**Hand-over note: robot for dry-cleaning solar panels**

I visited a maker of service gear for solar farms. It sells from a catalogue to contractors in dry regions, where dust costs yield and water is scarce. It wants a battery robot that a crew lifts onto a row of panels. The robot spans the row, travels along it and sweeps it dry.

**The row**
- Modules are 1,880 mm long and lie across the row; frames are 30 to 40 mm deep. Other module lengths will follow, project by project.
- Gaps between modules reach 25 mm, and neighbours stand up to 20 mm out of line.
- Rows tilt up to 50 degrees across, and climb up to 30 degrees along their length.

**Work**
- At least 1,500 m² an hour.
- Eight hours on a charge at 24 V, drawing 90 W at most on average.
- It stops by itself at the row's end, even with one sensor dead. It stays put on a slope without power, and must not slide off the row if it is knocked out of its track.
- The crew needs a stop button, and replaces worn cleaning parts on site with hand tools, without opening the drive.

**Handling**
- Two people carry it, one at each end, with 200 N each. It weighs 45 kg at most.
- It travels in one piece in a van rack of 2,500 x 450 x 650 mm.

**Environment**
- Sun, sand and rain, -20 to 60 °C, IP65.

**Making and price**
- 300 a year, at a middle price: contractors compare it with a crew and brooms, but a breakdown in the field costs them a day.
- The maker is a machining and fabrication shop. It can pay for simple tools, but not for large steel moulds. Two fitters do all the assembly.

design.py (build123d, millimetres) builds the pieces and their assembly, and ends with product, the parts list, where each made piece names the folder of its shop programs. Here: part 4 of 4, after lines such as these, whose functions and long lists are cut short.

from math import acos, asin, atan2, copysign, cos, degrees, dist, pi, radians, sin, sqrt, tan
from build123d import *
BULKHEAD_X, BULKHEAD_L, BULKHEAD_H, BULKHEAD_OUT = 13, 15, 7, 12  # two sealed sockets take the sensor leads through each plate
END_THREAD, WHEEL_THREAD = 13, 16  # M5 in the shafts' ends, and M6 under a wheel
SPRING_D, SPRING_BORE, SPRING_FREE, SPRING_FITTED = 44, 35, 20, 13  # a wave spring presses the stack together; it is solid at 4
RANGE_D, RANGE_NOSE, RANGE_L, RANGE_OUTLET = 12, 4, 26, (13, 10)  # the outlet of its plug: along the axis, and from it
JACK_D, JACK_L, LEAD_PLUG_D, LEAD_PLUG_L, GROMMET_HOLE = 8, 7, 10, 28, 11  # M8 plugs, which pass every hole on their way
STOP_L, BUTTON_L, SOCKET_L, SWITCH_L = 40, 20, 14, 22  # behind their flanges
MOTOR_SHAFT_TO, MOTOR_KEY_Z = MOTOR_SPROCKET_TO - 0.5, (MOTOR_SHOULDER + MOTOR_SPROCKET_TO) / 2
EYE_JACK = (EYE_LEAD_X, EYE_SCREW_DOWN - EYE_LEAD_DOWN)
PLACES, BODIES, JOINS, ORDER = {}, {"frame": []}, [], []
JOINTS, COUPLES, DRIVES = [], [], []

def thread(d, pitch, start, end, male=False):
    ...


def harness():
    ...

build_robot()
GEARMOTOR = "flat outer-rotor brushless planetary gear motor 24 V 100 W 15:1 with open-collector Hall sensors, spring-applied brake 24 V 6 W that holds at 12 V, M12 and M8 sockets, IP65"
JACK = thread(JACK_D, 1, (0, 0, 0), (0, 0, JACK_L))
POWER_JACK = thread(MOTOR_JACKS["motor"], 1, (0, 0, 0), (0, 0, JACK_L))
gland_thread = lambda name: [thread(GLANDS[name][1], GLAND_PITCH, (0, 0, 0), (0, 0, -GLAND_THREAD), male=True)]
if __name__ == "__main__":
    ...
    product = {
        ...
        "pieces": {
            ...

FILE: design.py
            "Gearmotor shaft": {"bought": GEARMOTOR, "finish": "steel", "material": "steel", "grams": 75,
                                "threads": [thread(5, 0.8, (0, 0, MOTOR_SHAFT_TO), (0, 0, MOTOR_SHAFT_TO - END_THREAD))]},
            "Brush chain": {"bought": "roller chain ISO 606 06B-1, 46 links", "finish": "steel", "material": "steel", "grams": 180},
            "Wheel chain": {"bought": "roller chain ISO 606 06B-1, 92 links", "finish": "steel", "material": "steel", "grams": 360},
            "Mitre gear": {"bought": "hardened mitre bevel gear, module 2, 20 teeth, bore 12 with keyway", "finish": "steel", "material": "steel", "grams": 86},
            "Brush segment": {"bought": "spiral roller brush segment 132 x 93, antistatic nylon filaments 0.25, hexagon bore 30", "finish": "#d9d7d4 plastic", "material": "PA6", "grams": 98},
            "Inner brush segment": {"bought": "spiral roller brush inner end segment 132 x 93, splayed antistatic nylon filaments 0.25, hexagon bore 30", "finish": "#d9d7d4 plastic", "material": "PA6", "grams": 98},
            "Outer brush segment": {"bought": "spiral roller brush outer end segment 132 x 93, splayed antistatic nylon filaments 0.25, hexagon bore 30", "finish": "#d9d7d4 plastic", "material": "PA6", "grams": 98},
            "Stack spring": {"bought": f"crest-to-crest wave spring {SPRING_D}x{SPRING_BORE}, free length {SPRING_FREE}, 9 N/mm", "finish": "stainless steel", "material": "stainless steel", "grams": 14},
            "Stack washer": {"bought": "shim ring DIN 988 30x42x1", "finish": "stainless steel", "material": "stainless steel"},
            "Stack circlip": {"bought": "external circlip DIN 471 30x1.5", "finish": "stainless steel", "material": "stainless spring steel 301", "flexible": True},
            "Battery": {"bought": "lithium battery pack 24 V 30 Ah, 7S, with protection board, thermistor, 25 A fuse, XT60 socket and a 2-pole socket for its on-off switch", "finish": "blue plastic", "material": "plastic", "grams": 3400},
            "Battery plug": {"bought": "right-angle XT60 plug, 24 V 30 A", "finish": "yellow plastic", "material": "PA6", "grams": 10},
            "Switch plug": {"bought": "right-angle signal plug, 2 poles, keyed, 30 V 2 A", "finish": "white plastic", "material": "PA6", "grams": 2},
            "Stop button": {"bought": "emergency stop mushroom switch 22 mm, latching, two normally closed contacts, 24 V 3 A, IP65", "finish": "#d0141c plastic", "material": "plastic", "grams": 35,
                            "threads": [thread(22, 1, (0, 0, 0), (0, 0, -12), male=True)]},
            "Push button": {"bought": "flush push button switch 19 mm, 24 V 1 A, IP67", "finish": "#bdbdbd plastic", "material": "plastic", "grams": 12,
                            "threads": [thread(19, 1, (0, 0, 0), (0, 0, -11), male=True)]},
            "Panel socket": {"bought": "power panel socket M20, 2 poles, one key, 24 V 10 A, IP67", "finish": "white plastic", "material": "PA6", "grams": 20,
                             "threads": [thread(20, 1.5, (0, 0, 0), (0, 0, -SOCKET_L), male=True)]},
            "Service socket": {"bought": "signal panel socket M20, 4 poles, three keys, 24 V 2 A, IP67", "finish": "white plastic", "material": "PA6", "grams": 20,
                               "threads": [thread(20, 1.5, (0, 0, 0), (0, 0, -SOCKET_L), male=True)]},
            "Main switch": {"bought": "rotary main switch 12 mm, 24 V 1 A, IP65", "finish": "black plastic", "material": "plastic", "grams": 18,
                            "threads": [thread(12, 1, (0, 0, 0), (0, 0, -9), male=True)]},
            "Range sensor": {"bought": "laser range sensor M12, 20 to 150 mm, pulse-width output, NPN open collector, 12 V 0.3 W, IP67", "finish": "nickel", "material": "brass", "grams": 22,
                             "threads": [thread(RANGE_D, 1, (0, 0, RANGE_L - 4), (0, 0, -RANGE_NOSE), male=True),
                                         thread(JACK_D, 1, (0, 0, RANGE_L), (0, 0, RANGE_L + JACK_L), male=True)]},
            "Row end sensor": {"bought": "laser cliff sensor for dark and shiny faces, beam at 40 degrees, 50 to 300 mm, NPN open collector, metal case, 12 V 0.5 W, IP67", "finish": "#a8968a paint", "material": "zinc", "grams": 75,
                               "threads": [thread(JACK_D, 1, (*EYE_JACK, 0), (*EYE_JACK, -JACK_L), male=True)]},
            "Sensor plug": {"bought": "right-angle M8 plug, 3 poles, keyed, 24 V 3 A, IP67", "finish": "black plastic", "material": "plastic", "grams": 4, "threads": [JACK]},
            "Lead plug": {"bought": "straight M8 plug, 3 poles, keyed, 24 V 3 A, IP67", "finish": "black plastic", "material": "plastic", "grams": 4, "threads": [JACK]},
            "Lead socket": {"bought": "right-angle M8 bulkhead socket, 3 poles, keyed, 24 V 3 A, IP67", "finish": "nickel", "material": "brass", "grams": 12,
                            "threads": [thread(12, 1, (0, 0, 0), (0, 0, -BULKHEAD_L), male=True),
                                        thread(JACK_D, 1, (0, 0, -BULKHEAD_L), (0, 0, -BULKHEAD_L - JACK_L), male=True)]},
            "Motor plug": {"bought": "straight M12 power plug, L-coded, 63 V 16 A, IP67", "finish": "black plastic", "material": "plastic", "grams": 12, "threads": [POWER_JACK]},
            "Hall plug": {"bought": "straight M8 plug, 8 poles, keyed, 30 V 1.5 A, IP67", "finish": "black plastic", "material": "plastic", "grams": 4, "threads": [JACK]},
            "Angled motor plug": {"bought": "right-angle M12 power plug, L-coded, 63 V 16 A, IP67", "finish": "black plastic", "material": "plastic", "grams": 12, "threads": [POWER_JACK]},
            "Angled hall plug": {"bought": "right-angle M8 plug, 8 poles, keyed, 30 V 1.5 A, IP67", "finish": "black plastic", "material": "plastic", "grams": 5, "threads": [JACK]},
            "Signal gland": {"bought": "cable gland M32x1.5, long thread, with a sealing insert for 8 leads of 4 to 5 mm, IP68", "finish": "nickel", "material": "brass", "grams": 95, "threads": gland_thread("Signal gland")},
            "Power gland": {"bought": "cable gland M25x1.5, long thread, with a sealing insert for 3 leads of 7 mm, IP68", "finish": "nickel", "material": "brass", "grams": 60, "threads": gland_thread("Power gland")},
            "Battery gland": {"bought": "cable gland M16x1.5, long thread, for a lead of 5 to 9 mm, IP68", "finish": "nickel", "material": "brass", "grams": 25, "threads": gland_thread("Battery gland")},
            "Ring terminal": {"bought": "crimp ring terminal M5, 1 mm2, tinned", "finish": "nickel", "material": "copper"},
            "Nut M12": {"bought": "panel nut M12x1", "finish": "nickel", "material": "brass", "threads": [thread(12, 1, (0, 0, 4), (0, 0, 0))]},
            "Nut M19": {"bought": "panel nut M19x1", "finish": "nickel", "material": "brass", "threads": [thread(19, 1, (0, 0, 4), (0, 0, 0))]},
            "Nut M20": {"bought": "panel nut M20x1.5", "finish": "nickel", "material": "brass", "threads": [thread(20, 1.5, (0, 0, 4), (0, 0, 0))]},
            "Nut M22": {"bought": "panel nut M22x1", "finish": "nickel", "material": "brass", "threads": [thread(22, 1, (0, 0, 4), (0, 0, 0))]},
            "Bearing 6003 inner ring": {"bought": "BEARING 6003"},
            "Bearing 6003 outer ring": {"bought": "BEARING 6003"},
            "Bearing 6002 inner ring": {"bought": "BEARING 6002"},
            "Bearing 6002 outer ring": {"bought": "BEARING 6002"},
            "Bearing 6001 inner ring": {"bought": "BEARING 6001"},
            "Bearing 6001 outer ring": {"bought": "BEARING 6001"},
            "Bearing 6901 inner ring": {"bought": "BEARING 6901"},
            "Bearing 6901 outer ring": {"bought": "BEARING 6901"},
            "Bearing 6900 inner ring": {"bought": "BEARING 6900"},
            "Bearing 6900 outer ring": {"bought": "BEARING 6900"},
            "Wheel seal": {"bought": "shaft lip seal 20x30x5 NBR", "finish": "black rubber", "material": "rubber NBR", "grams": 4},
            "Brush seal": {"bought": "shaft lip seal 20x28x6 NBR", "finish": "black rubber", "material": "rubber NBR", "grams": 3},
            "O-ring": {"bought": "ORING 32x2"},
            "Circlip": {"bought": "internal circlip DIN 472 35x1.5", "finish": "blackened steel", "material": "spring steel", "flexible": True},
            "Key 4x8": {"bought": "parallel key DIN 6885 A 4x4x8", "finish": "steel", "material": "steel"},
            "Key 4x16": {"bought": "parallel key DIN 6885 A 4x4x16", "finish": "steel", "material": "steel"},
            "Key 4x30": {"bought": "parallel key DIN 6885 A 4x4x30", "finish": "steel", "material": "steel"},
            "Key 5x16": {"bought": "parallel key DIN 6885 A 5x5x16", "finish": "steel", "material": "steel"},
            "Dowel pin": {"bought": "ISO2338 6x28"},
            "Spigot dowel": {"bought": "ISO2338 5x16"},
            "Mitre shim": {"bought": "shim ring DIN 988 12x18x0.5", "finish": "steel", "material": "steel"},
            "End washer": {"bought": "washer DIN 440 M5", "finish": "stainless steel", "material": "stainless steel"},
            "Wheel washer": {"bought": "washer DIN 440 M6", "finish": "stainless steel", "material": "stainless steel"},
            "Sealing washer M4": {"bought": "sealing washer EPDM 4x8x1", "finish": "grey rubber", "material": "rubber EPDM"},
            "Sealing washer M5": {"bought": "sealing washer EPDM 5x10x1", "finish": "black rubber", "material": "rubber EPDM"},
            "Sealing washer M12": {"bought": "sealing washer EPDM 12x18x1", "finish": "black rubber", "material": "rubber EPDM"},
            "Sealing washer M16": {"bought": "sealing washer EPDM 16x20x1", "finish": "black rubber", "material": "rubber EPDM"},
            "Sealing washer M19": {"bought": "sealing washer EPDM 19x25x1", "finish": "grey rubber", "material": "rubber EPDM"},
            "Sealing washer M20": {"bought": "sealing washer EPDM 20x26x1", "finish": "grey rubber", "material": "rubber EPDM"},
            "Sealing washer M22": {"bought": "sealing washer EPDM 22x29x1", "finish": "black rubber", "material": "rubber EPDM"},
            "Sealing washer M25": {"bought": "sealing washer EPDM 25x29x1", "finish": "black rubber", "material": "rubber EPDM"},
            "Sealing washer M32": {"bought": "sealing washer EPDM 32x36x1", "finish": "black rubber", "material": "rubber EPDM"},
            "Heavy washer M6": {"bought": "washer DIN 7349 M6", "finish": "stainless steel", "material": "stainless steel"},
            "Heavy washer M8": {"bought": "washer DIN 7349 M8", "finish": "stainless steel", "material": "stainless steel"},
            "Lock nut M4": {"bought": "ISO10511 M4", "finish": "stainless steel"},
            "Washer M5": {"bought": "ISO7089 M5", "finish": "stainless steel"},
            "Washer M6": {"bought": "ISO7089 M6"},
            "Breather": {"bought": "self-adhesive membrane vent 12 mm, IP67", "finish": "white plastic", "material": "PET"},
            "Cable clip": {"bought": "self-adhesive cable clip 4 mm", "finish": "black plastic", "material": "PA6"},
            "Drain valve": {"bought": "snap-in duckbill drain valve 6 mm EPDM", "finish": "black rubber", "material": "rubber EPDM"},
            "Grommet": {"bought": "slit cable grommet 4x11 EPDM", "finish": "black rubber", "material": "rubber EPDM"},
            "Slot grommet": {"bought": "slit oval cable grommet 42x12 EPDM, two holes", "finish": "black rubber", "material": "rubber EPDM"},
            "Slot plug": {"bought": "oval blanking grommet 42x12 EPDM", "finish": "black rubber", "material": "rubber EPDM"},
            "Tube plug": {"bought": "ribbed plug for tube 18x1.5", "finish": "black plastic", "material": "LDPE"},
            "Button screw M4x8": {"bought": "ISO7380 M4x8", "finish": "stainless steel"},
            "Button screw M4x10": {"bought": "ISO7380 M4x10", "finish": "stainless steel"},
            "Button screw M4x25": {"bought": "ISO7380 M4x25", "finish": "stainless steel"},
            "Button screw M5x12": {"bought": "ISO7380 M5x12", "finish": "stainless steel"},
            "Button screw M5x16": {"bought": "ISO7380 M5x16", "finish": "stainless steel"},
            "Button screw M6x12": {"bought": "ISO7380 M6x12", "finish": "stainless steel"},
            "Button screw M6x16": {"bought": "ISO7380 M6x16", "finish": "stainless steel"},
            "Button screw M6x25": {"bought": "ISO7380 M6x25", "finish": "stainless steel"},
            "Cap screw M3x10": {"bought": "ISO4762 M3x10", "finish": "stainless steel"},
            "Cap screw M4x12": {"bought": "ISO4762 M4x12", "finish": "stainless steel"},
            "Cap screw M4x20": {"bought": "ISO4762 M4x20", "finish": "stainless steel"},
            "Cap screw M5x12": {"bought": "ISO4762 M5x12", "finish": "stainless steel"},
            "Cap screw M5x25": {"bought": "ISO4762 M5x25", "finish": "stainless steel"},
            "Cap screw M5x30": {"bought": "ISO4762 M5x30", "finish": "stainless steel"},
            "Cap screw M5x60": {"bought": "ISO4762 M5x60", "finish": "stainless steel"},
            "Cap screw M6x12": {"bought": "ISO4762 M6x12", "finish": "stainless steel"},
            "Cap screw M6x16": {"bought": "ISO4762 M6x16", "finish": "stainless steel"},
            "Cap screw M6x20": {"bought": "ISO4762 M6x20", "finish": "stainless steel"},
            "Cap screw M8x20": {"bought": "ISO4762 M8x20", "finish": "stainless steel"},
            "Countersunk screw M3x10": {"bought": "ISO10642 M3x10", "finish": "stainless steel"},
            "Countersunk screw M5x12": {"bought": "ISO10642 M5x12", "finish": "stainless steel"},
            "Tapping screw 2.9x8": {"bought": "TAPPING 2.9x8", "finish": "stainless steel"},
            "Tapping screw 4.2x9.5": {"bought": "TAPPING 4.2x9.5", "finish": "stainless steel"},
        },
        "bodies": BODIES,
        "joins": JOINS,
        "joints": JOINTS,
        "couples": COUPLES,
        "drives": DRIVES,
        # Rails
        #   24 V: the battery, with a 25 A fuse in the pack and one of 20 A on the board; charged through the panel socket, 7 A fuse and ideal diode.
        #         The main switch plugs into the pack's on-off socket; its protection board then cuts the output.
        #   24 V motor rails A and B: 4.9 A rated and 11.4 A peak, through one 16 A relay each. Each is charged through 100 ohms
        #         before its relay closes, and is measured, so that a welded contact bars the next start. Each has three capacitors
        #         of 1,040 uF that bear 5 A of ripple (2.7 at rated load), two ceramics at every half bridge, and a suppressor of 30 V.
        #   24 V stop circuit, 2 A fuse: the stop button's first contact feeds both relay coils, its second the brakes and the 12 V converter.
        #   12 V, 1 A: converter on the board (42 V at most; the full pack gives 29.4), for the gate drivers, the sensors and the held brakes; 0.5 A in all.
        #   3.3 V, 1 A: converter on the board behind a 1 A fuse, for the controller with its radio, and the input buffers.
        #   Frame: bonded to the board's ground through 1 megohm and 10 nF; cable "frame", from a floor screw in the beam.
        # What hangs on them
        #   Motor A, B: one three-phase bridge and shunt each, driven with sine waves; cables "motor A", "motor B", 3 x 1.5 mm2, 16 A plugs.
        #   Their Hall sensors and brakes: three inputs each, and one output for both brakes; cables "hall A", "hall B", 7 cores.
        #         The brakes lift on 24 V for 0.4 seconds (0.25 A each), and are then held on 12 V (1.5 W each).
        #   Four range sensors: one input each; cables "range A1" to "range B2", through the beam and the bulkhead sockets.
        #         The leading two see the row end 67 ahead of the axles; 25 for a gap between modules and 20 to brake leave 22.
        #         They and the Hall counts also give the skew: at 1 degree the leading motor stops, long before the guide wheels bind at 5.
        #   Two row end sensors, the second channel: one input each; cables "eye 1", "eye 2", through the beam's side walls.
        #         The leading one sees the row end 70 ahead of the axles, which leaves 25. No echo counts as the row's end.
        #   Each of these twelve inputs has a suppressor, 10 kilohms, a filter and a Schmitt buffer, and bears the pack's voltage.
        #   Stop, start and return buttons, charge and service sockets: one lead each inside the control box.
        # Power along a row: brush 31 W and travel 10 W, through chains and seals (90%), gear heads (90%) and motors with bridges (78%),
        # take 65 W; brakes 3.3, sensors 2.5, relays and controller 3 make 74 W. Nine tenths of the pack's 720 Wh last 8.7 hours.
        # The leads unplug at each motor, plate and sensor, and at the pack. They are drawn into the beam and through the glands,
        # which take their pull, before their keyed plugs for the board go on; those plugs are not drawn
        "cables": harness(),
        "order": ORDER,
        "stands": False,
        "show": [{"move": {"motor A": -300, "motor B": -300}, "seconds": 1.5},
                 {"move": {"motor A": -1000, "motor B": -1000}, "seconds": 2, "steady": True},
                 {"move": {"motor A": -1080, "motor B": -920}, "seconds": 1},
                 {"move": {"motor A": 0, "motor B": 0}, "seconds": 2.5}],
        "spec": {"grams": 35000, "volts": 24, "watts": 90, "ip": 65, "run_hours": 8,
                 "loads": [{"on": "Bar-1", "newtons": 200, "way": [0, 0, 1]}, {"on": "Hook rail-1", "newtons": 200, "way": [0, 0, 1]}]},  # carried by two
    }
